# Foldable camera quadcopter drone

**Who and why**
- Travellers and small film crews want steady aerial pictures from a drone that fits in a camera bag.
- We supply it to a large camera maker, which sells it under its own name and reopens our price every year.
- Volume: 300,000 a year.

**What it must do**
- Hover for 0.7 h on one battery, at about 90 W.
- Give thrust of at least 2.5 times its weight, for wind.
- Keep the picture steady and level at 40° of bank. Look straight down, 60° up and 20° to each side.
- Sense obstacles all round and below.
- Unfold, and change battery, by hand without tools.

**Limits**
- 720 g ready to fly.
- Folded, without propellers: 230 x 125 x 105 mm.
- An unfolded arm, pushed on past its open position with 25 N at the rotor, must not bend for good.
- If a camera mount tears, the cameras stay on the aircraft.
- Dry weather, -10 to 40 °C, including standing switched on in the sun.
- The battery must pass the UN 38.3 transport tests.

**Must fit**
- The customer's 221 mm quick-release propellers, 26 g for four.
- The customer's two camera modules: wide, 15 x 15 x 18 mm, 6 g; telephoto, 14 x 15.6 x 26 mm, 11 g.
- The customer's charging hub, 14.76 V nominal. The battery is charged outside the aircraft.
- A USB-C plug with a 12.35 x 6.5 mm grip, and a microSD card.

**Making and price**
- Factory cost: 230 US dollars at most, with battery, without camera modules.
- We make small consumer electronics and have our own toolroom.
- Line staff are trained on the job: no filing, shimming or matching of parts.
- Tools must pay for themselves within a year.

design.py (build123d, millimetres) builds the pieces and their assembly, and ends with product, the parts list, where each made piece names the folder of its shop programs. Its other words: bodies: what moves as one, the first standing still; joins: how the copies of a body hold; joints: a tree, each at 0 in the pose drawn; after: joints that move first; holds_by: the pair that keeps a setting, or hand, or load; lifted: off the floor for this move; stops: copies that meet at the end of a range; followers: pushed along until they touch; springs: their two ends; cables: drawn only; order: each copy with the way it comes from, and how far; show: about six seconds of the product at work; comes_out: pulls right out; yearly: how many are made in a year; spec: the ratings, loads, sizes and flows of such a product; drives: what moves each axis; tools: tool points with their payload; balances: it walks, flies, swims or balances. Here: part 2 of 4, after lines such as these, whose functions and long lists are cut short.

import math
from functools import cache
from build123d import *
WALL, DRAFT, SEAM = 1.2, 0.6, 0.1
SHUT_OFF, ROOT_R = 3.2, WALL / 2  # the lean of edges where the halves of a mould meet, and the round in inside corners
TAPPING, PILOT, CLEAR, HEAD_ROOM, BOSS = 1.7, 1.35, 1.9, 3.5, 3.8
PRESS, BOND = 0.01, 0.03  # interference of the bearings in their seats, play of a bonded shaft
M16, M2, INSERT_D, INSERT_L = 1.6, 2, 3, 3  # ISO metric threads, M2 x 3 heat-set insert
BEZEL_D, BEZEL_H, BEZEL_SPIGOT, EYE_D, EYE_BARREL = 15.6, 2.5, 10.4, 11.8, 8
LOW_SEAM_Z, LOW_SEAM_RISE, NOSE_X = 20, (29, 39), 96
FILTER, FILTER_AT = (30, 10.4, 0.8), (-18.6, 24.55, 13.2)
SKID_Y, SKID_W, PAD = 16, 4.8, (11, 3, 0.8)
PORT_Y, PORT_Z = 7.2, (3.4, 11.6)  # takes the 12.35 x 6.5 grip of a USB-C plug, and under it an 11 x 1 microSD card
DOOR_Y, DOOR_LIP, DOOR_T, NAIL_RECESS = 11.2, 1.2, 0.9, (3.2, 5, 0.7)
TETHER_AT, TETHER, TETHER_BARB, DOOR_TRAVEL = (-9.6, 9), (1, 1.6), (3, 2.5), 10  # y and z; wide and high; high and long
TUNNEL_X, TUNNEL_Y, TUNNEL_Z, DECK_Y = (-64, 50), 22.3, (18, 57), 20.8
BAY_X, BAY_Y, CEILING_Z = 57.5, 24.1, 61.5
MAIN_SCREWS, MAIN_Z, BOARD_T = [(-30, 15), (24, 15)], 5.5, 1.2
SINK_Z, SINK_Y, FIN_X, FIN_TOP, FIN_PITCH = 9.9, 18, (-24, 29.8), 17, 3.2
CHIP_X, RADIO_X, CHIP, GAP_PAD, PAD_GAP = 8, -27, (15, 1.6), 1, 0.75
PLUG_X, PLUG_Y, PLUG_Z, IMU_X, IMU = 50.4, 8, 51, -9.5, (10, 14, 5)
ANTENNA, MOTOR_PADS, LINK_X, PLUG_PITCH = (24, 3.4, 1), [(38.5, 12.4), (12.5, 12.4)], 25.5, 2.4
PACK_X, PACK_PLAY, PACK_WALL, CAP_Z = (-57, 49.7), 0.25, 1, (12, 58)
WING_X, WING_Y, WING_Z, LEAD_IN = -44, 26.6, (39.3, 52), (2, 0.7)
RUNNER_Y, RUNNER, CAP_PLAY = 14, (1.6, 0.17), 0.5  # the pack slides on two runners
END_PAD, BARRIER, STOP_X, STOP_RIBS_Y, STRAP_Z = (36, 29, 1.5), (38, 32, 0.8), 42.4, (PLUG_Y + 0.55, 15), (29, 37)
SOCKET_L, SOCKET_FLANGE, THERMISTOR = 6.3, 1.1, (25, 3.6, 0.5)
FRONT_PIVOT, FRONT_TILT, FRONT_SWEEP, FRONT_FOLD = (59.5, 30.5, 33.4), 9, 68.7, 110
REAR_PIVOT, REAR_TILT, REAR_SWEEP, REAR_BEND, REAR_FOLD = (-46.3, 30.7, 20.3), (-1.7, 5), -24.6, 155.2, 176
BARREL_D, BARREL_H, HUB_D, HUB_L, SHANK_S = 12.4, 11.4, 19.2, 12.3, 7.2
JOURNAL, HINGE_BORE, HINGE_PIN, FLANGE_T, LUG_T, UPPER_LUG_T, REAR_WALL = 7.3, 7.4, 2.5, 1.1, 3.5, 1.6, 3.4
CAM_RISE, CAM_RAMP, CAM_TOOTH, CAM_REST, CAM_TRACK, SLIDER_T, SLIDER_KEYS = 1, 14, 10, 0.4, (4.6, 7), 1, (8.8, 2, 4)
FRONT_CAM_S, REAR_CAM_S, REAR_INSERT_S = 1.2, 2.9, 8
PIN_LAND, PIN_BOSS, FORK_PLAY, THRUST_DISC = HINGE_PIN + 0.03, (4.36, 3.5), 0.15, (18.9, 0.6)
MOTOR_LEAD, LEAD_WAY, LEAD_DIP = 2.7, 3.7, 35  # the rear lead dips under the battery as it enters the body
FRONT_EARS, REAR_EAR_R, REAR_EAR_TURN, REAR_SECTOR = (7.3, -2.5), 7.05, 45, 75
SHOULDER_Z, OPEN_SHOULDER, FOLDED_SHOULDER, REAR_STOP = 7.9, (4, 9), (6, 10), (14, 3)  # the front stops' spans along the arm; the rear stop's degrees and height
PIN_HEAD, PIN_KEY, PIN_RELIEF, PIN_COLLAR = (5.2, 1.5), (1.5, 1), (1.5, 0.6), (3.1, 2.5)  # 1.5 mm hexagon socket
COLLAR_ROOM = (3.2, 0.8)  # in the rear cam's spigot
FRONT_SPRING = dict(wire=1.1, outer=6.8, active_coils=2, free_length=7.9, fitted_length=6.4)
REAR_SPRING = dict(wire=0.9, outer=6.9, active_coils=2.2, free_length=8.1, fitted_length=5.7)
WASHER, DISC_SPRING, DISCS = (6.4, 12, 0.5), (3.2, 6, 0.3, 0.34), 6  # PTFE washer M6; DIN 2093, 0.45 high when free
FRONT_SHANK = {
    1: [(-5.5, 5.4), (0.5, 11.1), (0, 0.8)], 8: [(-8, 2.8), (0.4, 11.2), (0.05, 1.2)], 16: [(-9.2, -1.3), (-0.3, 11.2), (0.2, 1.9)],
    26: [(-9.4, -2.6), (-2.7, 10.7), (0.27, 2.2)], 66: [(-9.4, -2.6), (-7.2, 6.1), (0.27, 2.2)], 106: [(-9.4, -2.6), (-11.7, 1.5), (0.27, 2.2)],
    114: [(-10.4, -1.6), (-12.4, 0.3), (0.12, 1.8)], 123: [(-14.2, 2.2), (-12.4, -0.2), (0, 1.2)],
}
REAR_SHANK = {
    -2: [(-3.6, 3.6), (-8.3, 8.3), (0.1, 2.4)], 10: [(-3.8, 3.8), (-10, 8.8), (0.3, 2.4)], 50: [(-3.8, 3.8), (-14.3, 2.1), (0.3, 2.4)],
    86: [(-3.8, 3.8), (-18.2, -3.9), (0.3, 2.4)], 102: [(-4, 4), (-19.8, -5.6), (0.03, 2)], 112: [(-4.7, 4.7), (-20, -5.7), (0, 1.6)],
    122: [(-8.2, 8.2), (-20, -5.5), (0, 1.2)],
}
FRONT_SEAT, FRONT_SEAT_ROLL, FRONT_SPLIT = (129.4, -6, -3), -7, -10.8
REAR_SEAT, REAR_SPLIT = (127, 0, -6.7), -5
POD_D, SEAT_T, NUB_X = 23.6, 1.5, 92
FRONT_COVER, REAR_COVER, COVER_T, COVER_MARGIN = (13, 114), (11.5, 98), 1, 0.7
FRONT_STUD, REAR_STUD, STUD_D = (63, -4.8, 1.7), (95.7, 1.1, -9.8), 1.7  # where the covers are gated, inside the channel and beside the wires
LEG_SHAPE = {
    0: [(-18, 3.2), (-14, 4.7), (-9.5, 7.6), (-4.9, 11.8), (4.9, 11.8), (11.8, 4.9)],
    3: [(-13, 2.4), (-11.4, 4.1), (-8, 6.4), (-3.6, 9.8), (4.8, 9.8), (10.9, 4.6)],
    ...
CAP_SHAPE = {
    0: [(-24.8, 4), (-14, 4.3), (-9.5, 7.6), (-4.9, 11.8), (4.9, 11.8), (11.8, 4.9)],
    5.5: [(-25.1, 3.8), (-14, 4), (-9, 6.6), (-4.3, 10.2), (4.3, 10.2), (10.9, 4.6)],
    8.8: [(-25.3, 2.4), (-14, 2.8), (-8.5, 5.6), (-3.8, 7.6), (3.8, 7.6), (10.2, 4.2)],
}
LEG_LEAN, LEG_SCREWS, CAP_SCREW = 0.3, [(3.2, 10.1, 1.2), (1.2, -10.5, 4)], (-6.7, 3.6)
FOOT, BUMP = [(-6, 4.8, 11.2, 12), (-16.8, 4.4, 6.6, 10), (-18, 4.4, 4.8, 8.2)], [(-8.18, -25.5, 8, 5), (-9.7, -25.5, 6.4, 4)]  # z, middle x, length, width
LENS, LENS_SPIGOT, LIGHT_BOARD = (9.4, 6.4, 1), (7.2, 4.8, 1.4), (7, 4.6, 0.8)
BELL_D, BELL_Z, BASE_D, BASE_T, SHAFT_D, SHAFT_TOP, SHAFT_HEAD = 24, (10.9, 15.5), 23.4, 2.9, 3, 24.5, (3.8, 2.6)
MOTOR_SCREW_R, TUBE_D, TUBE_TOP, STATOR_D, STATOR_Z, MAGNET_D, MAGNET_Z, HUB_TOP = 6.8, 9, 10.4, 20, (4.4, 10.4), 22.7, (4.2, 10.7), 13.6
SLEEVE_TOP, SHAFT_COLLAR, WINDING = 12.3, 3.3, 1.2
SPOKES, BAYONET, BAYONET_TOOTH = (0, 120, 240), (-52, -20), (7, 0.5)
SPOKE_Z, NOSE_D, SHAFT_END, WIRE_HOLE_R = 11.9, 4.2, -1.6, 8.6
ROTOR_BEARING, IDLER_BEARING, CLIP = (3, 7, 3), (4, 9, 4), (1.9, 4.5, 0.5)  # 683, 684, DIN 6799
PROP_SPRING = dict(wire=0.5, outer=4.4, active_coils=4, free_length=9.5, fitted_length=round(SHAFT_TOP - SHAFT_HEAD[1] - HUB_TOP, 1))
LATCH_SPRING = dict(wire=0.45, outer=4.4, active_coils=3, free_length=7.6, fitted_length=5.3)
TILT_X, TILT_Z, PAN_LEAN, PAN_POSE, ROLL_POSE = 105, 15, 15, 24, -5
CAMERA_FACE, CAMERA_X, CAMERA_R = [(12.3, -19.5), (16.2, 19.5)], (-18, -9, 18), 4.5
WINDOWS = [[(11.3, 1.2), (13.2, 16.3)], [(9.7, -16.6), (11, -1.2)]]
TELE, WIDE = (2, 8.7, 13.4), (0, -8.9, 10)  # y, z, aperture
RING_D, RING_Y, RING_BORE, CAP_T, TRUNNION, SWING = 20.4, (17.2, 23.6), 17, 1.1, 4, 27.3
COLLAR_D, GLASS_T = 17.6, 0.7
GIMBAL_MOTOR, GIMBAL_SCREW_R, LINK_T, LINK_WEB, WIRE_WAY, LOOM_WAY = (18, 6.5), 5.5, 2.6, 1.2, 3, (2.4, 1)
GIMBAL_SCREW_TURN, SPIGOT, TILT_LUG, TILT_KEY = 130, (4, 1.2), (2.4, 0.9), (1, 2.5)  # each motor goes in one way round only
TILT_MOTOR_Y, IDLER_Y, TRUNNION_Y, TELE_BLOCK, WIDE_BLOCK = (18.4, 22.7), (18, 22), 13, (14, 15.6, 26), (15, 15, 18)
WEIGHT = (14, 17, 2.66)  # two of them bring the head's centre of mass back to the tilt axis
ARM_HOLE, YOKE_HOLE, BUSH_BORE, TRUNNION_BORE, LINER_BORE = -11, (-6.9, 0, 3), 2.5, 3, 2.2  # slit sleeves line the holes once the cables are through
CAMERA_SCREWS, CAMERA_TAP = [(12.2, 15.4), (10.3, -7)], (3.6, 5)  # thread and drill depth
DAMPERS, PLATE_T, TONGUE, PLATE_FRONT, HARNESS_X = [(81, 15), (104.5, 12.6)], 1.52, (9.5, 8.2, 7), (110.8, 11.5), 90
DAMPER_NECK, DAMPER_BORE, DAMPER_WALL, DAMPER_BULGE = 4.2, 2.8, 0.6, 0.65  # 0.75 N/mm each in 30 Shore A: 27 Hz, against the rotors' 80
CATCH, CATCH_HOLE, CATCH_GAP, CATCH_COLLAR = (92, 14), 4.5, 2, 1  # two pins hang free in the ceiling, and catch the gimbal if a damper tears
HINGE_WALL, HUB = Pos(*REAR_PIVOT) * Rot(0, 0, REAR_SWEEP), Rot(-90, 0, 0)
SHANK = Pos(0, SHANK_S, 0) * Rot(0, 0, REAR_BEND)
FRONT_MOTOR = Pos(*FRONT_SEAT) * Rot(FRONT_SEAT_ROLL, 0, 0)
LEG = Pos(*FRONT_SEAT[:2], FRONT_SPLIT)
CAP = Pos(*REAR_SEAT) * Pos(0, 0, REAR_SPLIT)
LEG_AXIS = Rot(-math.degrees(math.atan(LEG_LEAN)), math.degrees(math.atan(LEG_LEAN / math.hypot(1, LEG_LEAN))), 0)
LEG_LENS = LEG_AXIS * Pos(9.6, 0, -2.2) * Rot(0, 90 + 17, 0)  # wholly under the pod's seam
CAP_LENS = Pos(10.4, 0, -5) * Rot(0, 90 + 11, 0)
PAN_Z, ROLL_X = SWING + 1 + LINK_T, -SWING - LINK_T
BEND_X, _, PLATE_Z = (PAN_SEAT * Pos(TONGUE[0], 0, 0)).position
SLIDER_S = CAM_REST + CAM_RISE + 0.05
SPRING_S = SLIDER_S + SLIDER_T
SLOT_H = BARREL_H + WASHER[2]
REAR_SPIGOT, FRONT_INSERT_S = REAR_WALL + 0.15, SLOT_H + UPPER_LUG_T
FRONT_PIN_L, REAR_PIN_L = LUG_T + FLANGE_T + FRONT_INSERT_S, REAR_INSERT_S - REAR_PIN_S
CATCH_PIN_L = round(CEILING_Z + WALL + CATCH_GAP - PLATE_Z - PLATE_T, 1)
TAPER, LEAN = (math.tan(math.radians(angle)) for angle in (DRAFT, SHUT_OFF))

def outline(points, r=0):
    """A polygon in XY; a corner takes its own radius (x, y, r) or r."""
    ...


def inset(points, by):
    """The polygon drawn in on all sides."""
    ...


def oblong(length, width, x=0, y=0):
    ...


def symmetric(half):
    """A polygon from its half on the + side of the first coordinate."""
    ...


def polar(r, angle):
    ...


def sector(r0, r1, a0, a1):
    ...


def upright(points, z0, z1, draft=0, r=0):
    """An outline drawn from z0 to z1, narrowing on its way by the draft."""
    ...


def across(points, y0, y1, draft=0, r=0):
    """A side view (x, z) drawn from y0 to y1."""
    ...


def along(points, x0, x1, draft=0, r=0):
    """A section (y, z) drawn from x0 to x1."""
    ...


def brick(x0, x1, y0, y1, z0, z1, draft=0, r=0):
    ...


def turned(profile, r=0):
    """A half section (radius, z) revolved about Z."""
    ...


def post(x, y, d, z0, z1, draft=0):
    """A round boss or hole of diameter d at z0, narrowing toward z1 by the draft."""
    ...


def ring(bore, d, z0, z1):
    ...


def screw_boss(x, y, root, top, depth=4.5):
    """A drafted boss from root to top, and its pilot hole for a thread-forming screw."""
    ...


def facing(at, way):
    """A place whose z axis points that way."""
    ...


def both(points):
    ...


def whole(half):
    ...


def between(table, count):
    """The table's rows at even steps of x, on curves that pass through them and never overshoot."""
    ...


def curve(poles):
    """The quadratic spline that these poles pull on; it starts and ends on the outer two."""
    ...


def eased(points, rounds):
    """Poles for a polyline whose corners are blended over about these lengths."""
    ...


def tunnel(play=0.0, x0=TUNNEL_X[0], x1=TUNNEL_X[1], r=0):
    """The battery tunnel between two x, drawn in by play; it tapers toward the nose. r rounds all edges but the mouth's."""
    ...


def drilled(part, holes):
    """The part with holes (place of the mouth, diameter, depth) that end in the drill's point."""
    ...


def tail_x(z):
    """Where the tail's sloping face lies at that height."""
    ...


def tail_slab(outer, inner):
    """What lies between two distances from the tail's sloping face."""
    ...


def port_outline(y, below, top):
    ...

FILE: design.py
@cache
def make_port_door():
    """A plug with a lip; at each end a barb goes behind the wall. It hangs on a tether, whose head is pushed through the wall once."""
    (y, z), (wide, high), (head, long), low = TETHER_AT, TETHER, TETHER_BARB, 8
    slope, neck = tail_x(1) - tail_x(0), tail_x(z - head / 2) + WALL * math.hypot(1, tail_x(1) - tail_x(0)) + DOOR_TRAVEL
    barb = [(1.2, -1.4), (1.2, 0.05), (1.85, 0.05), (1.85, 0.5), (2.3, 0.5), (2.9, -0.1), (2.9, -1.4)]
    strap = [(-60, high / 2), (neck, high / 2), (neck, head / 2), (neck + long, high / 4)]
    with BuildPart() as door:
        add(along(port_outline(DOOR_Y, DOOR_LIP, PORT_Z[1]), -65, -45) & tail_slab(DOOR_T, -0.02))
        add(along(port_outline(PORT_Y + 0.05, 0.05, PORT_Z[1]), -65, -45) & tail_slab(0.2, -0.8))
        add(along(symmetric([(PORT_Y + 0.05, low - 1.5), (PORT_Y + 0.05, PORT_Z[1])]), -65, -45) & tail_slab(0.2, -1.3))
        with BuildSketch(Plane.XY.offset(low)):
            add([outline([(tail_x(low) + u, side * (PORT_Y + v)) for u, v in barb]) for side in (1, -1)])
        extrude(amount=3.2 * math.hypot(1, slope), dir=(slope, 0, 1))
        add(across([*((x, z + v) for x, v in strap), *((x, z - v) for x, v in strap[::-1])], y - wide / 2, y + wide / 2) & tail_slab(0.2, -20))
    return door.part


@cache
def make_bezel():
    with BuildPart() as bezel:
        with BuildSketch(Plane.XZ):
            with BuildLine():
                Polyline((EYE_D / 2 + 0.05, 0), (BEZEL_D / 2 - 0.9, 0), (BEZEL_D / 2, -BEZEL_H + 0.15), (BEZEL_SPIGOT / 2, -BEZEL_H + 0.15),
                         (BEZEL_SPIGOT / 2, -BEZEL_H - 1.5),
                         (EYE_BARREL / 2 + 0.05, -BEZEL_H - 1.5), (EYE_BARREL / 2 + 0.05, -1.1), (EYE_D / 2 + 0.05, -1.1), close=True)
            make_face()
        revolve(axis=Axis.Z)
        fillet(bezel.edges().filter_by(GeomType.CIRCLE).group_by(Axis.Z)[-1].sort_by(SortBy.RADIUS)[-1], 0.7)
    return bezel.part


@cache
def make_skid_pad():
    with BuildPart() as pad:
        with BuildSketch():
            RectangleRounded(*PAD[:2], 1)
        extrude(amount=PAD[2])
    return pad.part


def make_vent_filter():
    with BuildPart() as sheet:
        with BuildSketch():
            RectangleRounded(*FILTER[:2], 1)
        extrude(amount=FILTER[2])
    return sheet.part


def sink_plan():
    return board_plan(RADIO_X - CHIP[0] / 2 - 2, FIN_X[1], SINK_Y)


@cache
def sink_casting():
    with BuildPart() as sink:
        add(upright(sink_plan(), SINK_Z, SINK_Z + WALL, r=3))
        add([brick(FIN_X[0], FIN_X[1] - 0.5, y - 0.75, y + 0.75, SINK_Z + 1, FIN_TOP, 2.5, r=0.6) for y in ((k - 3.5) * FIN_PITCH for k in range(8))])
        add([upright(oblong(CHIP[0] + 1, CHIP[0] + 1, x), SINK_Z + 0.1, MAIN_Z + BOARD_T + CHIP[1] + PAD_GAP, 10, r=1.5) for x in (CHIP_X, RADIO_X)])
        add([post(x, y, 5, SINK_Z + 0.1, MAIN_Z + BOARD_T, 3) for x, y in both(MAIN_SCREWS)])
    return sink.part


def sink_holes():
    return [(facing((x, y, SINK_Z + WALL), (0, 0, -1)), 2, 6) for x, y in both(MAIN_SCREWS)]


def make_heat_sink():
    return drilled(sink_casting(), sink_holes())


# ---- Arms

def shank_rows(table):
    """For each station: its sizes, and a function that places (y, z) in the leaning section."""
    for x, ((y0, y1), (z0, z1), (lean, bevel)) in between(table, 42):
        yield y0, y1, z0, z1, bevel, lambda y, z: Vector(x, y - lean * (z - (z0 + z1) / 2), z)


def shank(table):
    sections = []
    for y0, y1, z0, z1, bevel, at in shank_rows(table):
        ridge, fall = (y0 + y1) / 2, 0.13 * ((y1 - y0) / 2 - bevel)
        upper, lower = ([at(y1, z + way * bevel), at(y1 - bevel, z + way * fall), at(ridge, z), at(y0 + bevel, z + way * fall), at(y0, z + 1.4 * way * bevel)]
                        for z, way in ((z1, -1), (z0, 1)))
        poles = eased([*upper, *lower[::-1]], [0.8] * 8)
        sections.append(Wire([curve(poles), Edge.make_line(poles[-1], poles[0])]))
    return Solid.make_loft(sections)


def layer(table, outer, inner):
    """What lies between two depths under the shank's rear face; a negative inner depth counts from its front face."""
    sections = []
    for y0, y1, z0, z1, _, at in shank_rows(table):
        near, far = y1 - outer, y1 - inner if inner > 0 else y0 - inner
        sections.append(Wire.make_polygon([at(near, z0), at(near, z1), at(far, z1), at(far, z0)]))
    return Solid.make_loft(sections)


def hatch(table, span, by, skew=0):
    """The outline of the wire channel's cover, drawn in by so much and carried through the shank with draft, along the mould's pull."""
    rows = [(x, z0 + bevel + COVER_MARGIN, z1 - bevel - COVER_MARGIN) for x, (_, (z0, z1), (_, bevel)) in table.items() if span[0] + 8 < x < span[1] - 5]
    ends = [min(between(table, 125), key=lambda row: abs(row[0] - x))[1] for x in span]
    first, last = ((x, z0 + bevel + COVER_MARGIN, z1 - bevel - COVER_MARGIN) for x, (_, (z0, z1), (_, bevel)) in zip(span, ends))
    rows = [first, rows[0], rows[-1], last]
    points = [*((x, z) for x, z, _ in rows), *((x, z) for x, _, z in rows[::-1])]
    rear = table[rows[1][0]][0][1]
    slant = math.tan(math.radians(skew))
    return Solid.make_loft([Wire.make_polygon([(x + slant * dy, rear + dy, z) for x, z in inset(points, by - 1.5 * TAPER * dy)]) for dy in (8, -10)], ruled=True)


def channel(table, span, skew=0, r=0):
    """The wire channel and the seat of its cover. r rounds the corners of its floor."""
    trough = (layer(table, 0.5, -WALL) & hatch(table, span, 0.7, skew)).solid()
    if r:
        trough = trough.fillet(r, trough.faces().sort_by(Axis.Y)[0].edges().filter_by(lambda edge: edge.length > 20))
    return [layer(table, -1, COVER_T) & hatch(table, span, -0.05, skew), trough]


def motor_holes():
    """In the seat of a pod: for the screws, the shaft's clip and the wires."""
    return [*((*polar(MOTOR_SCREW_R, 120 * k), M2 + 0.4) for k in range(3)), (0, 0, 7), (-WIRE_HOLE_R, 0, 3)]


def slider_bore(mouth, floor, turn, cam):
    """The bore for a hinge's journal, sliding cam and spring, with four slots for the cam's keys."""
    slots = upright(oblong(SLIDER_KEYS[0] + 0.3, SLIDER_KEYS[1] + 0.25), mouth - 1, cam + SLIDER_S + SLIDER_KEYS[2] + CAM_RISE, DRAFT)
    return [post(0, 0, HINGE_BORE + 0.02, mouth - 1, floor, DRAFT), Rot(0, 0, turn) * slots, Rot(0, 0, turn + 90) * slots]


def root_pocket():
    """The way of the wires from the channel to the front of the barrel."""
    return upright([(1.4, -6.4), (5.3, -9.3), (8.6, -5.6), (15.5, -6), (15.5, -3.4), (7, 0.2), (5.3, -2.4), (3.8, -5.1)], -2, 7.6, 1)


def leg_screws():
    """Where the two screws bear that hold a leg, from the middle of the pod's seam."""
    return [facing(at, (0, at[1], 0)) for at in LEG_SCREWS]


def leg_tab_room(play):
    """The room between the pod's two screw pads."""
    (_, rear, _), (_, front, _) = LEG_SCREWS
    rear, front = rear - 1 - play, front + 1 + play
    return along([(rear + 0.15, -12), (rear - 0.1, 9), (front + 0.1, 9), (front - 0.15, -12)], -20, 20)


def front_pod_room():
    with BuildPart() as room:
        add(LEG * post(0, 0, POD_D - 2 * WALL, -3, 12, DRAFT))
        add(FRONT_MOTOR * brick(-15, 15, -15, 15, -SEAT_T, 10), mode=Mode.SUBTRACT)
        add([LEG * (upright(oblong(5.4, 9, u, v), -4, 12, -DRAFT) - leg_tab_room(0)) for u, v, _ in LEG_SCREWS], mode=Mode.SUBTRACT)
        add(LEG * upright([(-17, -1.8), (-13, -2.5), (-8, -5), (-8, 5), (-13, 2.5), (-17, 1.8)], -3, 5.5, 1))
        add([Pos((FRONT_MOTOR * Pos(u, v, -SEAT_T / 2)).position) * post(0, 0, d, -1.6, 1.6) for u, v, d in motor_holes()])
    return room.part


def front_seats():
    """What is cut off the front arm for its motor and its leg."""
    return FRONT_MOTOR * post(0, 0, POD_D + 0.5, 0, 40, -8), LEG * Rot(FRONT_SEAT_ROLL, 0, 0) * brick(LEG_SHAPE[0][0][0] - SEAM, 20, -20, 20, 0, -40, -8)


@cache
def front_arm_moulding():
    (x, y, _), r, spigot = FRONT_SEAT, BARREL_D / 2, WASHER[0] / 2 - 0.05
    floor, top = FRONT_CAM_S + SPRING_S + FRONT_SPRING["fitted_length"], SLOT_H - 0.15
    with BuildPart() as bore:
        add(slider_bore(0, floor, 90 - FRONT_FOLD / 2 - FRONT_SWEEP, FRONT_CAM_S))
        add(post(0, 0, PIN_BOSS[0], floor, floor - PIN_BOSS[1], DRAFT), mode=Mode.SUBTRACT)  # it holds the spring, and lengthens the pin's land
    with BuildPart() as arm:
        add([shank(FRONT_SHANK), turned([(0, 0), (r - 0.3, 0), (r, 0.3), (r, BARREL_H), (spigot, BARREL_H), (spigot, top), (0, top)]),
             post(x, y, POD_D, FRONT_SPLIT - 2, 0)])
        add(front_seats(), mode=Mode.SUBTRACT)
        add([*channel(FRONT_SHANK, FRONT_COVER), front_pod_room(), root_pocket()], mode=Mode.SUBTRACT)
        add(bore.part, mode=Mode.SUBTRACT)
        add([LEG * at * turned([(0, -2.5), (CLEAR / 2, -2.5), (CLEAR / 2, 0), (HEAD_ROOM / 2, 0), (HEAD_ROOM / 2, 3), (0, 3)]) for at in leg_screws()],
            mode=Mode.SUBTRACT)
    return arm.part


def pin_land():
    return Pos(0, 0, SLOT_H) * Rot(180, 0, 0), PIN_LAND, BARREL_H - 3


@cache
def make_front_arm_left():
    return drilled(front_arm_moulding(), [pin_land()])


def make_front_arm_right():
    return mirror(make_front_arm_left(), Plane.XZ)


def link_hole():
    """From the rear arm's channel into its hub, for the wires: (place of the mouth, diameter, depth)."""
    return SHANK * facing((REAR_COVER[0] + 2.4, 1.2, -0.9), (-1, -0.2, 0)), LEAD_WAY, 7


def rear_pod_room():
    tail = CAP_SHAPE[0][0][0]
    bosses = [screw_boss(x, y, -REAR_SPLIT - 1, 0, 4.1) for x, y in both([CAP_SCREW])]
    with BuildPart() as room:
        add(post(0, 0, POD_D - 2 * WALL, -1, -REAR_SPLIT - SEAT_T, DRAFT))
        fillet(room.edges().sort_by(Axis.Z)[-1], ROOT_R)
        add(upright([(tail - 4.4, -1.4), (-14, -2.4), (-8, -5), (-8, 5), (-14, 2.4), (tail - 4.4, 1.4)], -11, 3.3, DRAFT))
        add([boss for boss, _ in bosses], mode=Mode.SUBTRACT)
        add([*(post(u, v, d, 3, -REAR_SPLIT + 0.5) for u, v, d in motor_holes()), *(pilot for _, pilot in bosses)])
    return SHANK * CAP * room.part


def rear_seats():
    """What is cut off the rear arm for its motor and its tip cap."""
    return SHANK * CAP * post(0, 0, POD_D + 0.5, -REAR_SPLIT, 45, -8), SHANK * CAP * brick(CAP_SHAPE[0][0][0] - SEAM, 20, -20, 20, 0, -40, -SHUT_OFF)


@cache
def rear_arm_moulding():
    floor = REAR_CAM_S + SPRING_S + REAR_SPRING["fitted_length"]
    dog, r = 360 - REAR_SECTOR, HUB_D / 2
    with BuildPart() as pocket:
        add(turned([(5.3, -1), (r - 0.82, -1), (r - 0.93, SHANK_S), (7.6, 9.8), (5.45, 11.1)]))
        add(Solid.make_loft([(Pos(0, 0, s) * sector(4, 10, REAR_SECTOR + REAR_FOLD + by, dog - by)).outer_wire() for s, by in ((THRUST_DISC[1] - 0.3, 0), (12, -1.4))],
                            ruled=True), mode=Mode.SUBTRACT)
        add(post(0, 0, 10.8, -1, FLANGE_T + 0.2))
        add(upright([(-5.6, -5.2), (-6.7, -5.2), (-8.4, -1.6), (-8.4, 1.6), (-6.7, 5.2), (-5.6, 5.2)], 5, 18,
                    DRAFT) & HUB.inverse() * SHANK * layer(REAR_SHANK, -3, -WALL))
    with BuildPart() as bore:
        add(slider_bore(FLANGE_T, floor, REAR_FOLD / 2, REAR_CAM_S))
        add(post(0, 0, 5, floor + 0.5, REAR_INSERT_S, DRAFT), mode=Mode.SUBTRACT)
        add(post(0, 0, INSERT_D, 5, floor + 0.3))
    with BuildPart() as arm:
        add([SHANK * shank(REAR_SHANK), HUB * turned([(0, THRUST_DISC[1]), (r + 0.05, THRUST_DISC[1]), (r + 0.2, HUB_L, 4.2), (0, HUB_L)]),
             SHANK * CAP * post(0, 0, POD_D, 0, -REAR_SPLIT)])
        add(rear_seats(), mode=Mode.SUBTRACT)
        add([*(SHANK * cut for cut in channel(REAR_SHANK, REAR_COVER, REAR_BEND - 180, ROOT_R)), rear_pod_room(), HUB * pocket.part, HUB * bore.part], mode=Mode.SUBTRACT)
    return arm.part


@cache
def make_rear_arm_left():
    return drilled(rear_arm_moulding(), [link_hole()])


def make_rear_arm_right():
    return mirror(make_rear_arm_left(), Plane.XZ)


def gate_stud(table, place, end, way):
    """A stud on a cover's inside, which points that way along y; the sprue is cut off at its end."""
    return facing((place * Pos(*end)).position, (0, way, 0)) * post(0, 0, STUD_D, 0, -4, -2) & place * layer(table, COVER_T / 2, 6)


@cache
def make_front_cover_left():
    _, y1, z0, z1, _, at = next(row for row in shank_rows(FRONT_SHANK) if row[5](0, 0).X > NUB_X - 1.5)
    middle = at(y1, (z0 + z1) / 2)
    nub = [Wire.make_polygon([middle + Vector(u, out - 0.27 * v, v - 0.11 * u) for u, v in oblong(length, high)])
           for length, high, out in ((9.5, 6, -0.5), (5.5, 4.2, 1.9))]
    with BuildPart() as cover:
        add(layer(FRONT_SHANK, 0, COVER_T) & hatch(FRONT_SHANK, FRONT_COVER, 0.03))
        add([Solid.make_loft(nub, ruled=True), gate_stud(FRONT_SHANK, Pos(0, 0, 0), FRONT_STUD, -1)])
    return cover.part


def make_front_cover_right():
    return mirror(make_front_cover_left(), Plane.XZ)


@cache
def make_rear_cover_left():
    with BuildPart() as cover:
        add(SHANK * (layer(REAR_SHANK, 0, COVER_T) & hatch(REAR_SHANK, REAR_COVER, 0.03, REAR_BEND - 180)))
        add(gate_stud(REAR_SHANK, SHANK, REAR_STUD, 1))
    return cover.part


def make_rear_cover_right():
    return mirror(make_rear_cover_left(), Plane.XZ)


def bowl(table, wall=0.0, lean=0.0, roll=0, count=36):
    """The solid under a pod's seam, or its room inside a wall. It leans in x and y, and its seam is rolled."""
    sections = []
    for depth, half in between(table, count):
        shift, slope = lean * (depth - wall), math.tan(math.radians(roll)) * (1 - depth / max(table))
        poles = [Vector(x - shift + lean * slope * y, y - shift + lean * slope * y, wall - depth) for x, y in inset([*half, *((x, -y) for x, y in half[::-1])], wall)]
        poles = [p + Vector(0, 0, slope * (p.Y + shift)) for p in poles]
        sections.append(Wire([curve(poles), Edge.make_line(poles[-1], poles[0])]))
    return Solid.make_loft(sections)


def lens_window(place, way, out=3):
    """The window for a light's lens, which a slide forms along that way."""
    return Plane(place.position, x_dir=way.x_dir, z_dir=way.z_dir).location * upright(oblong(LENS_SPIGOT[0] + 0.4, LENS_SPIGOT[1] + 0.1, -0.1), out, -3, r=1.6)


def lens_seat(place, way):
    return [place * brick(-9, 9, -7, 7, 0, 4), lens_window(place, way)]


def leg_antenna():
    return LEG_AXIS * Pos(-1.2, 0, -44.4)


@cache
def leg_moulding():
    room = {depth: row for depth, row in LEG_SHAPE.items() if depth < 43}
    seam = Rot(FRONT_SEAT_ROLL, 0, 0)
    tab = lambda x, y, z, by: LEG_AXIS * upright(oblong(4.4 + by, 9, (LEG_AXIS.inverse() * Pos(x, 0.8 * y, z)).position.X,
                                                        math.copysign(9 if y > 0 else 11, y)), -12, 10, DRAFT)
    with BuildPart() as hollow:
        add(bowl(room, 1.1, LEG_LEAN, FRONT_SEAT_ROLL))
        add([tab(*at, 0.3) & seam * brick(-9, 9, -16, 16, -12, 0) for at in LEG_SCREWS], mode=Mode.SUBTRACT)
    with BuildPart() as leg:
        add(bowl(LEG_SHAPE, 0, LEG_LEAN, FRONT_SEAT_ROLL))
        add([hollow.part, leg_antenna() * upright(oblong(ANTENNA[1] + 0.06, ANTENNA[2] + 0.06), -1.5, 2)], mode=Mode.SUBTRACT)
        add([tab(*at, 0) & leg_tab_room(0.03) & seam * upright([(-9, -12), (-9, 9.5), (4.4, 9.5), (9, 4.6), (9, -12)], -0.2, 4.8) for at in LEG_SCREWS])
        add(lens_seat(LEG_LENS, Plane(LEG_AXIS * Rot(0, 90, 0))), mode=Mode.SUBTRACT)
    return leg.part


def leg_pilots():
    return [(at * Pos(0, 0, -0.5) * Rot(180, 0, 0), PILOT, 4.6) for at in leg_screws()]


@cache
def make_leg_left():
    return drilled(leg_moulding(), leg_pilots())


def make_leg_right():
    return mirror(make_leg_left(), Plane.XZ)


def foot(rows, wall=0.0):
    return Solid.make_loft([(Pos(x, 0, z) * outline(oblong(length - 2 * wall, width - 2 * wall), 0.36 * min(length, width) - wall)).outer_wire()
                            for z, x, length, width in rows], ruled=True)


def cap_wells():
    return [Pos(x, y, 0) * turned([(0, -19), (HEAD_ROOM / 2 + 0.2, -19), (HEAD_ROOM / 2, -WALL), (CLEAR / 2, -WALL), (CLEAR / 2, 1), (0, 1)])
            for x, y in both([CAP_SCREW])]


@cache
def make_tip_cap():
    depth = max(CAP_SHAPE)
    with BuildPart() as room:
        add(bowl(CAP_SHAPE, 1.1, count=9) & brick(CAP_SHAPE[0][0][0] + WALL, 20, -20, 20, 2, -depth, DRAFT))
        add([foot(FOOT[:2], 1.15), brick(-30, -20, -1.6, 1.6, 1, 1.4 - depth, DRAFT)])
        add([post(x, y, HEAD_ROOM + 2.3, -depth - 1, 0, 1) for x, y in both([CAP_SCREW])], mode=Mode.SUBTRACT)
    with BuildPart() as cap:
        add([bowl(CAP_SHAPE, count=9), foot(FOOT), foot(BUMP)])
        add([room.part, *lens_seat(CAP_LENS, Plane(Rot(0, 90, 0))), *cap_wells()], mode=Mode.SUBTRACT)
    return cap.part


@cache
def make_light_lens():
    with BuildPart() as lens:
        with BuildSketch():
            RectangleRounded(*LENS[:2], 2.2)
        extrude(amount=LENS[2], taper=15)
        with BuildSketch():
            RectangleRounded(*LENS_SPIGOT[:2], 1.6)
            RectangleRounded(LENS_SPIGOT[0] - 2, LENS_SPIGOT[1] - 2, 0.6, mode=Mode.SUBTRACT)
        extrude(amount=-LENS_SPIGOT[2])
    return lens.part


# ---- Hinges

def lobes(top, base, way=1):
    """Two lobes of a face cam on the x axis, this many degrees wide at their top; they rise from base."""
    lobe = Solid.make_loft([(Pos(0, 0, base + way * z) * sector(0.8, 6, -half, half)).outer_wire()
                            for z, half in ((0, top / 2 + CAM_RAMP), (CAM_RISE, top / 2))], ruled=True)
    lobe &= ring(*CAM_TRACK, base - 2, base + 2)
    return [lobe, Rot(0, 0, 180) * lobe]


def journal(root, top):
    """A fixed cam's journal, with a lead-in for the arm."""
    r = JOURNAL / 2
    return turned([(0, root), (r, root), (r, top - 0.12), (r - 0.12, top), (0, top)])


def cam_top(fold):
    """So wide that the sliding cam's tooth still bears on a ramp at both stops."""
    return fold - CAM_TOOTH - 2 * CAM_RAMP * (1 - CAM_REST / CAM_RISE)

@cache
def make_front_cam():
    under, (across_, out) = -LUG_T - FLANGE_T, FRONT_EARS
    with BuildPart() as cam:
        add(upright([(-3.9, -1.8), (0.3, -across_ - 2), (5.4, -across_ - 2), (5.4, across_ + 2), (0.3, across_ + 2), (-3.9, 1.8)], under, -LUG_T, r=1.8))
        add([post(0, 0, JOURNAL, -0.5, -LUG_T, -DRAFT), journal(-0.5, FRONT_CAM_S), *lobes(cam_top(FRONT_FOLD), FRONT_CAM_S)])
        add([post(0, 0, HINGE_PIN + 0.1, under - 1, 4), *(post(-out, y, CLEAR, under - 1, 0) for y in (across_, -across_))], mode=Mode.SUBTRACT)
    return cam.part


@cache
def make_rear_cam():
    with BuildPart() as cam:
        add([upright(sector(3, HUB_D / 2 - 1, -REAR_SECTOR, REAR_SECTOR), 0, FLANGE_T), post(0, 0, 10, 0, FLANGE_T),
             post(0, 0, THRUST_DISC[0], 0, THRUST_DISC[1])])
        add([upright(sector(5.6, HUB_D / 2 - 1, start, start + REAR_STOP[0]), FLANGE_T, REAR_STOP[1]) for start in (-REAR_SECTOR, REAR_SECTOR - REAR_STOP[0])])
        add([journal(FLANGE_T, REAR_CAM_S), post(0, 0, JOURNAL, 0, -REAR_SPIGOT, DRAFT), *lobes(cam_top(REAR_FOLD), REAR_CAM_S)])
        add([post(0, 0, HINGE_PIN + 0.1, -5, 5), *(post(*polar(REAR_EAR_R, side * REAR_EAR_TURN), CLEAR, -1, 2) for side in (1, -1)),
             upright(oblong(7, LEAD_WAY + 0.6, REAR_EAR_R + 1.9, -0.3), -1, 2, r=1.8), post(0, 0, COLLAR_ROOM[0], -5, COLLAR_ROOM[1] - REAR_SPIGOT)], mode=Mode.SUBTRACT)
    return cam.part


@cache
def make_sliding_cam():
    """Its four keys stand up beside the spring."""
    base, (span, wide, long) = CAM_REST + CAM_RISE, SLIDER_KEYS
    with BuildPart() as cam:
        add([upright(oblong(*keys), SLIDER_S, SLIDER_S + long) for keys in ((span, wide), (wide, span))])
        add(post(0, 0, JOURNAL - 0.2, SPRING_S, SLIDER_S + long), mode=Mode.SUBTRACT)
        add([post(0, 0, JOURNAL - 0.1, base, SPRING_S), *lobes(CAM_TOOTH, base, -1)])
        add(post(0, 0, HINGE_PIN + 0.1, -1, 4), mode=Mode.SUBTRACT)
    return cam.part


def pin_neck(collar):
    """The half section from the shank to the underside of the head."""
    r, (d, long) = HINGE_PIN / 2, PIN_COLLAR
    return [(r, -long), (d / 2, -long), (d / 2, 0)] if collar else [(r, 0)]


def hinge_pin(length, collar=False):
    """A shoulder screw; its origin lies under the head. A collar centres disc springs."""
    (head, high), (neck, relief), tip = PIN_HEAD, PIN_RELIEF, 0.2 - length - INSERT_L
    with BuildPart() as pin:
        with BuildSketch(Plane.XZ):
            with BuildLine():
                Polyline((0, high), (head / 2, high), (head / 2, 0), *pin_neck(collar)[::-1], (HINGE_PIN / 2, -length), (neck / 2, -length),
                         (neck / 2, -length - relief), (M2 / 2, -length - relief), (M2 / 2, tip), (0, tip), close=True)
            make_face()
        revolve(axis=Axis.Z)
        with BuildSketch(Plane.XY.offset(high)):
            RegularPolygon(PIN_KEY[0] / 2, 6, major_radius=False)
        extrude(amount=-PIN_KEY[1], mode=Mode.SUBTRACT)
    return pin.part


def make_front_pin():
    return hinge_pin(FRONT_PIN_L)


def make_rear_pin():
    return hinge_pin(REAR_PIN_L, collar=True)


def make_catch_pin():
    return hinge_pin(CATCH_PIN_L)


def make_disc_spring():
    bore, d, thick, high = DISC_SPRING
    with BuildPart() as disc:
        with BuildSketch(Plane.XZ):
            Polygon((bore / 2, 0), (d / 2, high - thick), (d / 2, high), (bore / 2, thick), align=None)
        revolve(axis=Axis.Z)
    return disc.part


def coil(spring):
    with BuildPart() as tube:
        with BuildSketch():
            Circle(spring["outer"] / 2)
            Circle(spring["outer"] / 2 - spring["wire"], mode=Mode.SUBTRACT)
        extrude(amount=spring["fitted_length"])
    return tube.part


def make_front_hinge_spring():
    return coil(FRONT_SPRING)


def make_rear_hinge_spring():
    return coil(REAR_SPRING)


def make_propeller_spring():
    return coil(PROP_SPRING)


def make_latch_spring():
    return coil(LATCH_SPRING)

# ---- Rotor motors

def base_profile():
    bore, seat, width = (ROTOR_BEARING[1] - PRESS) / 2, ROTOR_BEARING[1] / 2 - 0.5, ROTOR_BEARING[2]
    return [(bore + 0.3, 0), (BASE_D / 2 - 0.5, 0), (BASE_D / 2, 0.5), (BASE_D / 2 - 0.05, BASE_T), (TUBE_D / 2 + 0.6, BASE_T),
            (TUBE_D / 2 + 0.55, STATOR_Z[0]), (TUBE_D / 2, STATOR_Z[0]),
            (TUBE_D / 2, TUBE_TOP - 0.3), (TUBE_D / 2 - 0.3, TUBE_TOP), (bore + 0.3, TUBE_TOP), (bore, TUBE_TOP - 0.3), (bore, TUBE_TOP - width),
            (seat, TUBE_TOP - width), (seat, width), (bore, width), (bore, 0.3)]


def motor_screws():
    return [(x, y) for x, y, _ in motor_holes()[:3]]


@cache
def make_motor_base():
    with BuildPart() as base:
        add(turned(base_profile()))
        add([post(x, y, M2, -1, 4) for x, y in motor_screws()], mode=Mode.SUBTRACT)
        add(post(*motor_holes()[4], -1, 4), mode=Mode.SUBTRACT)
    return base.part


def bell(stock=0.0):
    """A clockwise bell with three spokes, and a spigot for the magnets' steel sleeve. The propeller's hooks are pushed down past a tooth and turned
    under the lugs; the spring holds them behind the tooth, and their drag keeps them on the spokes. stock: what the casting has on its turned faces."""
    (low, top), (entry, end), r, seat = BELL_Z, BAYONET, BELL_D / 2, (MAGNET_D - BOND) / 2 + stock
    spigot = [(seat - 0.1, low)] if stock else [(seat - 0.2, low), (seat, low + 0.2)]
    spoke = [(2, SPOKE_Z), (r - 1, SPOKE_Z), (r - 1, top), (r - 3.4, top), (r - 5.6, HUB_TOP), (2, HUB_TOP)]
    with BuildPart() as part:
        add(turned([*spigot, (seat, SLEEVE_TOP - stock), (r, SLEEVE_TOP - stock), (r - 0.06, top - 0.5), (r - 0.6, top), (r - 2.3, top), (r - 2.3, top - WALL),
                    (r - 1.7, top - WALL), (r - 1.64, low)]))
        add(turned([(0, TUBE_TOP - stock), (NOSE_D / 2 - 2 * stock, TUBE_TOP - stock), (4.3, SPOKE_Z - 0.4), (4.4, HUB_TOP), (0, HUB_TOP)]))
        for turn in SPOKES:
            add([Rot(0, 0, turn) * (across(spoke, -3, 3) & brick(0, r, -2.05, 2.05, top + 1, SPOKE_Z - 1, 1.5)),
                 upright(sector(r - 4.4, r - 2, turn + entry, turn + end), top - WALL, top)])
            add(upright(sector(r - 4.4, r - 1.5, turn + entry, turn + entry + BAYONET_TOOTH[0]), top - WALL - BAYONET_TOOTH[1], top - WALL))
    return part.part


@cache
def make_bell_cw():
    with BuildPart() as part:
        add(bell())
        add(post(0, 0, SHAFT_D - 0.02, 0, 20), mode=Mode.SUBTRACT)
    return part.part


def make_bell_ccw():
    return mirror(make_bell_cw(), Plane.XZ)


def shaft_profile():
    (head, high), (groove, _, clip), r = SHAFT_HEAD, CLIP, SHAFT_D / 2
    return [(0, SHAFT_TOP), (head / 2 - 0.4, SHAFT_TOP), (head / 2, SHAFT_TOP - 0.4), (head / 2, SHAFT_TOP - high), (SHAFT_COLLAR / 2, SHAFT_TOP - high),
            (SHAFT_COLLAR / 2, HUB_TOP), (r, HUB_TOP), (r, 0), (groove / 2, 0), (groove / 2, -clip - 0.1), (r, -clip - 0.1), (r, SHAFT_END + 0.3),
            (r - 0.3, SHAFT_END), (0, SHAFT_END)]


@cache
def make_motor_shaft():
    with BuildPart() as shaft:
        with BuildSketch(Plane.XZ):
            Polygon(*shaft_profile()[::-1], align=None)
        revolve(axis=Axis.Z)
    return shaft.part


@cache
def make_stator():
    (low, top), r = STATOR_Z, STATOR_D / 2
    with BuildPart() as stator:
        with BuildSketch(Plane.XY.offset(low)):
            Circle(r)
            Circle(TUBE_D / 2 + 0.02, mode=Mode.SUBTRACT)
            with PolarLocations(r - 1.9, 12, 15):
                Rectangle(4.2, 0.6, mode=Mode.SUBTRACT)
        extrude(amount=top - low)
        with BuildSketch(Plane.XY.offset(low - WINDING)):
            with PolarLocations(r - 2.3, 12):
                RectangleRounded(3.2, 2.4, 0.6)
        extrude(amount=top - low + 2 * WINDING)
    return stator.part


@cache
def make_magnet_ring():
    """Fourteen magnets in the steel sleeve that closes their circuit; the sleeve is the rotor's skirt."""
    with BuildPart() as magnets:
        add(ring(MAGNET_D, BELL_D, MAGNET_Z[0], SLEEVE_TOP))
        with BuildSketch(Plane.XY.offset(MAGNET_Z[0])):
            Circle(MAGNET_D / 2)
            Circle(STATOR_D / 2 + 0.2, mode=Mode.SUBTRACT)
            with PolarLocations(STATOR_D / 2, 14):
                Rectangle(1.6, 0.6, mode=Mode.SUBTRACT)
        extrude(amount=MAGNET_Z[1] - MAGNET_Z[0])
    return magnets.part


# ---- Gimbal. The camera and the yoke are drawn about the crossing of the roll and tilt axes

def gimbal_screws():
    return [polar(GIMBAL_SCREW_R, turn) for turn in (0, GIMBAL_SCREW_TURN, -GIMBAL_SCREW_TURN)]


def motor_pad_wells():
    """Room for the screws' heads behind a gimbal motor that lies on z = 0, and the way for the wires."""
    return [*(post(x, y, HEAD_ROOM, -LINK_WEB, -LINK_T - 0.5, -4) for x, y in gimbal_screws()), post(0, 0, WIRE_WAY, 1, -LINK_T - 0.5)]


def motor_pad_holes(pad):
    """For the motor's spigot, and for its screws."""
    return [(pad * Rot(180, 0, 0), SPIGOT[0] + BOND, LINK_T + 2), *((pad * Pos(x, y, 0) * Rot(180, 0, 0), CLEAR, LINK_T) for x, y in gimbal_screws())]


def motor_spigot():
    (d, long), r = SPIGOT, WIRE_WAY / 2
    return turned([(r, 0), (d / 2, 0), (d / 2, long - 0.3), (d / 2 - 0.3, long), (r, long)])


@cache
def make_gimbal_stator():
    d, high = GIMBAL_MOTOR
    with BuildPart() as stator:
        add(turned([(WIRE_WAY / 2, 0), (d / 2, 0), (d / 2, 2.9), (3.4, 2.9), (3.4, high - 0.5), (WIRE_WAY / 2, high - 0.5)]))
        add(Rot(180, 0, 0) * motor_spigot())
        add([post(x, y, M16, -1, 2.9) for x, y in gimbal_screws()], mode=Mode.SUBTRACT)
    return stator.part


@cache
def make_gimbal_rotor():
    d, high = GIMBAL_MOTOR
    with BuildPart() as rotor:
        add(turned([(3.43, 2.95), (d / 2 - 0.3, 2.95), (d / 2, 3.3), (d / 2, high), (WIRE_WAY / 2, high), (WIRE_WAY / 2, high - 0.45), (3.43, high - 0.45)]))
        add(Pos(0, 0, high) * motor_spigot())
        add([post(x, y, M16, high + 1, high - 3) for x, y in gimbal_screws()], mode=Mode.SUBTRACT)
    return rotor.part


@cache
def make_tilt_stator():
    with BuildPart() as stator:
        add(turned([(TRUNNION / 2 + 0.03, TILT_MOTOR_Y[0]), (RING_BORE / 2 - 0.02, TILT_MOTOR_Y[0]), (RING_BORE / 2 - 0.02, TILT_MOTOR_Y[1]),
                    (6.6, TILT_MOTOR_Y[1]), (6.6, TILT_MOTOR_Y[0] + 1), (TRUNNION / 2 + 0.03, TILT_MOTOR_Y[0] + 1)]))
        add(upright(oblong(TILT_LUG[0] - 0.1, 1, 0, 0.9 - RING_BORE / 2), TILT_MOTOR_Y[0] - TILT_LUG[1], TILT_MOTOR_Y[0]))
    return stator.part


@cache
def make_tilt_rotor():
    with BuildPart() as rotor:
        add(turned([(1, TRUNNION_Y), (TRUNNION / 2 - 0.3, TRUNNION_Y), (TRUNNION / 2, TRUNNION_Y + 0.3), (TRUNNION / 2, TILT_MOTOR_Y[0] + 1.05),
                    (6.5, TILT_MOTOR_Y[0] + 1.05), (6.5, TILT_MOTOR_Y[1]), (1, TILT_MOTOR_Y[1])]))
        add(upright(oblong(TILT_KEY[0] - BOND, 1, 0, 0.55 - TILT_KEY[1]), TRUNNION_Y + 0.6, RING_Y[0] - 0.4))
    return rotor.part


def plate_plan():
    """The damper plate's frame, open toward the rear, with a round-ended relief on each side of the tongue; x counts from the tongue's bend."""
    (rear, wide), (front, narrow), (tip, bar) = ((x - BEND_X, y) for x, y in (*DAMPERS, PLATE_FRONT))
    relief = [(0.5, TONGUE[2], 0), (1.5, TONGUE[2], 0.75), (1.5, TONGUE[2] + 1.6, 0.75)]
    half = [*relief, (rear - 4, wide - 4, 2), (rear - 4, wide + 4, 2), (front + 2.6, narrow + 3.9, 3), (tip, bar, 3)]
    return [*half, *((x, -y, r) for x, y, r in half[::-1])]


def plate_holes():
    """In the tongue, from the pan axis; and in the frame."""
    return [(0, 0, SPIGOT[0] + 0.05), *((x, y, 1.8) for x, y in gimbal_screws())], [(x - BEND_X, y, DAMPER_NECK) for x, y in both(DAMPERS)]


def catch_holes():
    return [(x - BEND_X, y) for x, y in both([CATCH])]


@cache
def make_gimbal_plate():
    reach, beyond, y = TONGUE
    seat = Rot(0, -PAN_LEAN, 0) * Pos(-reach, 0, 0)
    side = [(2, 0), (0, 0, PLATE_T), polar(reach + beyond, 180 + PAN_LEAN)]
    top = [Vector(2, PLATE_T), Vector(-PLATE_T * math.tan(math.radians(PAN_LEAN / 2)), PLATE_T), Vector(side[2]) + Vector(polar(PLATE_T, 90 + PAN_LEAN))]
    with BuildPart() as plate:
        add(across([*side, (top[2].X, top[2].Y), (top[1].X, top[1].Y, 2 * PLATE_T), (2, PLATE_T)], -y, y))
        add(seat * upright(oblong(60, 2 * y + 0.02, 30 - beyond - 0.01), -9, 9, r=5), mode=Mode.INTERSECT)
        add(upright(plate_plan(), 0, PLATE_T))
        add([post(x, y, M2 + PLATE_T, 0, -CATCH_COLLAR) for x, y in catch_holes()])
        add([post(x, y, M2, -2, 2) for x, y in catch_holes()], mode=Mode.SUBTRACT)
        for place, holes in zip((seat, Pos(0, 0, 0)), plate_holes()):
            add([place * post(x, y, d, -1, 2) for x, y, d in holes], mode=Mode.SUBTRACT)
    return plate.part


@cache
def make_damper():
    """A thin-walled bellows, buttoned into the plate and into the ceiling."""
    low, top, neck, bore = PLATE_T, CEILING_Z - PLATE_Z, DAMPER_NECK / 2, DAMPER_BORE / 2
    middle, lip, wall = (low + top) / 2, neck + 0.8, bore + DAMPER_WALL
    end = lambda face, grip, way: [(r, face + way * out) for r, out in (
        (wall + DAMPER_BULGE, 0.6 - (top - low) / 2), (wall, -1), (lip, -0.5), (lip, 0), (neck, 0), (neck, grip),
        (lip, grip), (lip, grip + 0.5), (neck - 0.1, grip + 1.3), (bore, grip + 1.3), (bore, -1))]
    with BuildPart() as damper:
        with BuildSketch(Plane.XZ):
            Polygon(*end(top, WALL, 1), *((bore + DAMPER_BULGE, middle + by) for by in (0.5, -0.5)), *end(low, PLATE_T, -1)[::-1], align=None)
        revolve(axis=Axis.Z)
    return damper.part


def pan_pads():
    """Where the pan motor's rotor and the roll motor's stator lie on the pan arm."""
    return Rot(0, -PAN_LEAN, 0) * Pos(0, 0, PAN_Z), Pos(ROLL_X - GIMBAL_MOTOR[1], 0, 0) * Rot(0, 90, 0)


@cache
def pan_arm_casting():
    top, back = pan_pads()
    x = back.position.X
    on = lambda u, w: tuple((top * Pos(u, 0, w)).position)[::2]
    side = [(x, 0), (x, 14), (*on(-22, -LINK_T), 3), on(12, -LINK_T), on(12, 0), (*on(-23, 0), 5), (x - LINK_T, 14.8, 5), (x - LINK_T, 0)]
    with BuildPart() as arm:
        add([across(side, -10, 10) & upright([(x - 5, -6), (top.position.X - 5, -6), (top.position.X - 5, 6), (x - 5, 6)], 40, -1, -DRAFT),
             back * post(0, 0, GIMBAL_MOTOR[0] - 1.2, 0, -LINK_T)])
        add(across(side, -10, 10) & post(top.position.X + 0.3, 0, GIMBAL_MOTOR[0] + 0.4, 20, 40))
        add([*(back * well for well in motor_pad_wells()), back * post(ARM_HOLE, 0, WIRE_WAY, 1, -4), top * post(0, 0, 16, -LINK_T - 0.2, -LINK_WEB, 18)],
            mode=Mode.SUBTRACT)
    return arm.part


def pan_holes():
    top, back = pan_pads()
    return [*motor_pad_holes(top), *motor_pad_holes(back)]


def make_pan_arm():
    return drilled(pan_arm_casting(), pan_holes())


def yoke_inside(by=0.0):
    """The room that the camera swings in, in plan."""
    half = [(-SWING - by, 10.5 + by / 2), (-24 - by / 2, 15 + by * 0.8), (-19, RING_Y[0] - 0.25 + by), (14, RING_Y[0] + 0.15 + by)]
    return [*half, *((x, -y) for x, y in half[::-1])]


def yoke_room():
    """The camera's room, and the groove for the cables."""
    return [upright(yoke_inside(), -30, 30), upright(yoke_inside(LOOM_WAY[1]), -3, 3) & along(oblong(50, LOOM_WAY[0]), -30, 14, -DRAFT)]


def yoke_pad():
    return Pos(ROLL_X, 0, 0) * Rot(0, -90, 0)


@cache
def yoke_casting():
    plan, r = [(ROLL_X, -1), (ROLL_X, 11.7), (-26, 17.3), (-19.6, 19.8), (0, 20.6), (0, -1)], RING_D / 2 + 0.1
    with BuildPart() as half:
        add(upright(plan, -11, 11) & across([(-35, -r), (-27, -r), (-19, -6), (1, -7), (1, 7), (-19, 6), (-27, r), (-35, r)], 0, 25, 1.5))
        add(HUB * post(0, 0, 2 * r, RING_Y[0] - 1, RING_Y[1], 1))
        add(yoke_room(), mode=Mode.SUBTRACT)
    with BuildPart() as yoke:
        add(whole(half.part))
        add([yoke_pad() * well for well in motor_pad_wells()], mode=Mode.SUBTRACT)
    return yoke.part


def yoke_bores(stock=0.0):
    """On the left the tilt motor's seat, with a notch for its lug; on the right the idler bearing's seat, a recess for the wires and their hole."""
    d, (low, top), mouth = RING_BORE / 2 - stock, IDLER_Y, RING_Y[1]
    left = HUB * turned([(0, 15), (7.3, 15), (7.3, TILT_MOTOR_Y[0] + stock), (d, TILT_MOTOR_Y[0] + stock), (d + stock / 4, mouth + 1), (0, mouth + 1)])
    seat = (IDLER_BEARING[1] - PRESS) / 2 - stock
    right = Rot(90, 0, 0) * turned([(0, 15), (3.6, 15), (3.6, low + stock), (seat, low + stock), (seat + stock / 4, top), (RING_BORE / 2, top),
                                    (RING_BORE / 2, mouth + 1), (0, mouth + 1)])
    notch = HUB * upright(oblong(TILT_LUG[0], 2, 0, 1.35 - RING_BORE / 2), TILT_MOTOR_Y[0] + 1, TILT_MOTOR_Y[0] - TILT_LUG[1] - 0.1)
    return [left, right, notch, Rot(90, 0, 0) * post(*YOKE_HOLE, top + 0.5, 16, 1)]


@cache
def make_yoke():
    with BuildPart() as yoke:
        add(yoke_casting())
        add(yoke_bores(), mode=Mode.SUBTRACT)
    return drilled(yoke.part, motor_pad_holes(yoke_pad()))


@cache
def make_pod_cap():
    with BuildPart() as cap:
        with BuildSketch(Plane.XZ):
            Polygon((0, CAP_T), (0, 0.15), (RING_BORE / 2 - 1, 0.15), (RING_BORE / 2 - 1, -0.8), (RING_BORE / 2 - 0.03, -0.8), (RING_BORE / 2 - 0.03, 0),
                    (RING_D / 2 - 0.05, 0), (RING_D / 2 - 0.1, 0.4), (RING_D / 2 - 0.9, CAP_T), align=None)
        revolve(axis=Axis.Z)
    return cap.part


def trunnion_profile():
    r, bore, top = (TRUNNION - BOND) / 2, TRUNNION_BORE / 2, IDLER_Y[1]
    return [(bore, TRUNNION_Y), (r - 0.3, TRUNNION_Y), (r, TRUNNION_Y + 0.3), (r, top), (2.7, top), (2.7, top + 0.6), (bore, top + 0.6)]


@cache
def make_trunnion():
    with BuildPart() as trunnion:
        with BuildSketch(Plane.XZ):
            Polygon(*trunnion_profile(), align=None)
        revolve(axis=Axis.Z)
    return trunnion.part


def camera_loft(rows):
    """Through sections of the camera: (x, drawn in all round by, and at top and bottom by as much more)."""
    sections = []
    for x, by, squat in rows:
        points = inset(symmetric([(y, z - math.copysign(squat, z)) for y, z in CAMERA_FACE]), by)
        sections.append((Plane.YZ.offset(x) * outline(points, max(CAMERA_R - by / 2, 2))).outer_wire())
    return Solid.make_loft(sections, ruled=True)


def camera_screws():
    return [(side * y, z) for y, z in CAMERA_SCREWS for side in (1, -1)]


@cache
def camera_casting():
    _, seam, front = CAMERA_X
    with BuildPart() as room:
        add(camera_loft([(seam - 1, 1.3, 0), (front - 2.4, 1.65, 0)]))
        add([along(oblong(10, high, y + math.copysign(2.8, y), z + high / 2 - 2.2), front, seam - 2, DRAFT, 2.1)
             for (y, z), high in zip(camera_screws(), (10, 10, 4.4, 4.4))], mode=Mode.SUBTRACT)
    with BuildPart() as housing:
        add(camera_loft([(seam, 0.12, 0), (0, 0, 0), (front - 1.4, 0.24, 0), (front, 1.3, 0)]))
        add([Rot(side * 90, 0, 0) * post(0, 0, COLLAR_D, 12, RING_Y[0] - 0.35, 2) for side in (1, -1)])
        add([room.part, *(along(symmetric(window), front + 1, front - GLASS_T - 0.3, r=2) for window in WINDOWS),
             *(Plane.YZ * post(y, z, d, 12, front) for y, z, d in (TELE, WIDE))], mode=Mode.SUBTRACT)
    return housing.part


@cache
def make_camera_housing():
    with BuildPart() as housing:
        add(camera_casting())
        add([HUB * post(0, 0, TRUNNION + BOND, -20, 20), HUB * upright(oblong(TILT_KEY[0], TILT_KEY[1], 0, -TILT_KEY[1] / 2), 10, 20),
             *(Plane.YZ * post(y, z, M16, CAMERA_X[1] - 1, CAMERA_X[1] + CAMERA_TAP[0]) for y, z in camera_screws())], mode=Mode.SUBTRACT)
    return drilled(housing.part, [(facing((CAMERA_X[1], y, z), (1, 0, 0)), M16 - 0.35, CAMERA_TAP[1]) for y, z in camera_screws()])


@cache
def camera_back_casting():
    back, seam, _ = CAMERA_X
    with BuildPart() as room:
        add(camera_loft([(seam + 0.5, 1.3, 0), (seam - 3.3, 1.9, 1.7), (back + 2.6, 3.2, 4.4), (back + WALL, 4.7, 5.6)]))
        add([Plane.YZ * post(y, z, HEAD_ROOM + 2.2, back - 1, seam + 1, 1) for y, z in camera_screws()], mode=Mode.SUBTRACT)
    with BuildPart() as cover:
        add(camera_loft([(seam, 0.12, 0), (seam - 0.7, 0.15, 0), (seam - 3.8, 0.7, 1.5), (back + 1.8, 2, 4.2), (back, 4, 5.6)]))
        add(room.part, mode=Mode.SUBTRACT)
        add([Plane.YZ * post(y, z, HEAD_ROOM, seam - WALL, back - 1, -1) for y, z in camera_screws()], mode=Mode.SUBTRACT)
    return cover.part


def camera_back_holes():
    return [(facing((CAMERA_X[1], y, z), (-1, 0, 0)), CLEAR, 2 * WALL) for y, z in camera_screws()]


def make_camera_back():
    return drilled(camera_back_casting(), camera_back_holes())


@cache
def make_balance_weight():
    with BuildPart() as weight:
        with BuildSketch():
            RectangleRounded(*WEIGHT[:2], 2.5)
        extrude(amount=WEIGHT[2])
    return weight.part


def sleeve(bore, d, z0, z1):
    """A lining for a cable's hole, slit along its length."""
    with BuildPart() as part:
        with BuildSketch(Plane.XY.offset(z0)):
            Circle(d / 2)
            Circle(bore / 2, mode=Mode.SUBTRACT)
            Rectangle(d, 0.1, align=(Align.MIN, Align.CENTER), mode=Mode.SUBTRACT)
        extrude(amount=z1 - z0)
    return part.part


def glass(window):
    with BuildPart() as pane:
        add(upright(inset(symmetric(window), 0.06), 0, GLASS_T, r=1.95))
    return pane.part


def camera_module(lens, size):
    """A lens barrel on its sensor's block; the origin lies on the inside of the housing's front wall."""
    d, (wide, high, deep) = lens[2], size
    with BuildPart() as module:
        add([upright(oblong(wide, high), 0, -deep, r=2.5), post(0, 0, d - 0.06, 0, 1.3)])
        add(turned([(0, 0.5), (d / 4, 0.1), (d / 2 - 1, 1.3), (0, 1.3)]), mode=Mode.SUBTRACT)
    return module.part

# ---- Battery

def cap_outline():
    """The left half of the battery's end, seen from behind."""
    return [(TUNNEL_Y - 3, CAP_Z[0], 1.5), (TUNNEL_Y - 0.2, LOW_SEAM_Z - 1), (TUNNEL_Y - 0.2, CAP_Z[1], 3)]


def case_ribs():
    """At the closed end they take the cells' weight in a crash, and the inner two bear the socket's flange. The straps pass through a gap in them."""
    return [along([(y - 0.5, z0), (y + 0.5, z0), (y + 0.5, z1), (y - 0.5, z1)], PACK_X[1] - 1, STOP_X, DRAFT)
            for y in (*STOP_RIBS_Y, *(-y for y in STOP_RIBS_Y)) for z0, z1 in ((TUNNEL_Z[0], STRAP_Z[0]), (STRAP_Z[1], TUNNEL_Z[1]))]


def socket_window():
    return along(oblong(2 * (PLUG_Y + SOCKET_FLANGE) + 0.06, 6.06, 0, PLUG_Z), PACK_X[1] - PACK_WALL, PACK_X[1] + 1)


@cache
def make_battery_case():
    (x0, x1), (wide, high), (long, by) = PACK_X, RUNNER, LEAD_IN
    plain = tunnel(PACK_PLAY + PACK_WALL, x0 - 2, x1 - PACK_WALL)
    by_socket = lambda at: abs(at.Y) < STOP_RIBS_Y[0] and at.Z > STRAP_Z[1]
    with BuildPart() as room:
        add(plain)
        add(case_ribs(), mode=Mode.SUBTRACT)
        roots = [edge for edge in room.edges().sort_by(Axis.X)[4:] if plain.shell().distance_to(edge @ 0.5) < 0.01 and not by_socket(edge @ 0.5)]
        fillet(roots, PACK_WALL / 2)
    with BuildPart() as case:
        add([tunnel(PACK_PLAY, x0, x1, 1.6 * PACK_WALL), along(symmetric(cap_outline()), x0, x0 - 1)])
        add([tunnel(PACK_PLAY - high, x0, x1 - long) & brick(x0, x1, y - wide / 2, y + wide / 2, 0, TUNNEL_Z[0] + 2) for y in (RUNNER_Y, -RUNNER_Y)])
        add(across([(x0, CAP_Z[0]), (x0, CAP_Z[0] + by), (x0 - 0.5, CAP_Z[0])], -30, 30), mode=Mode.SUBTRACT)
        add([room.part, socket_window()], mode=Mode.SUBTRACT)
    return case.part
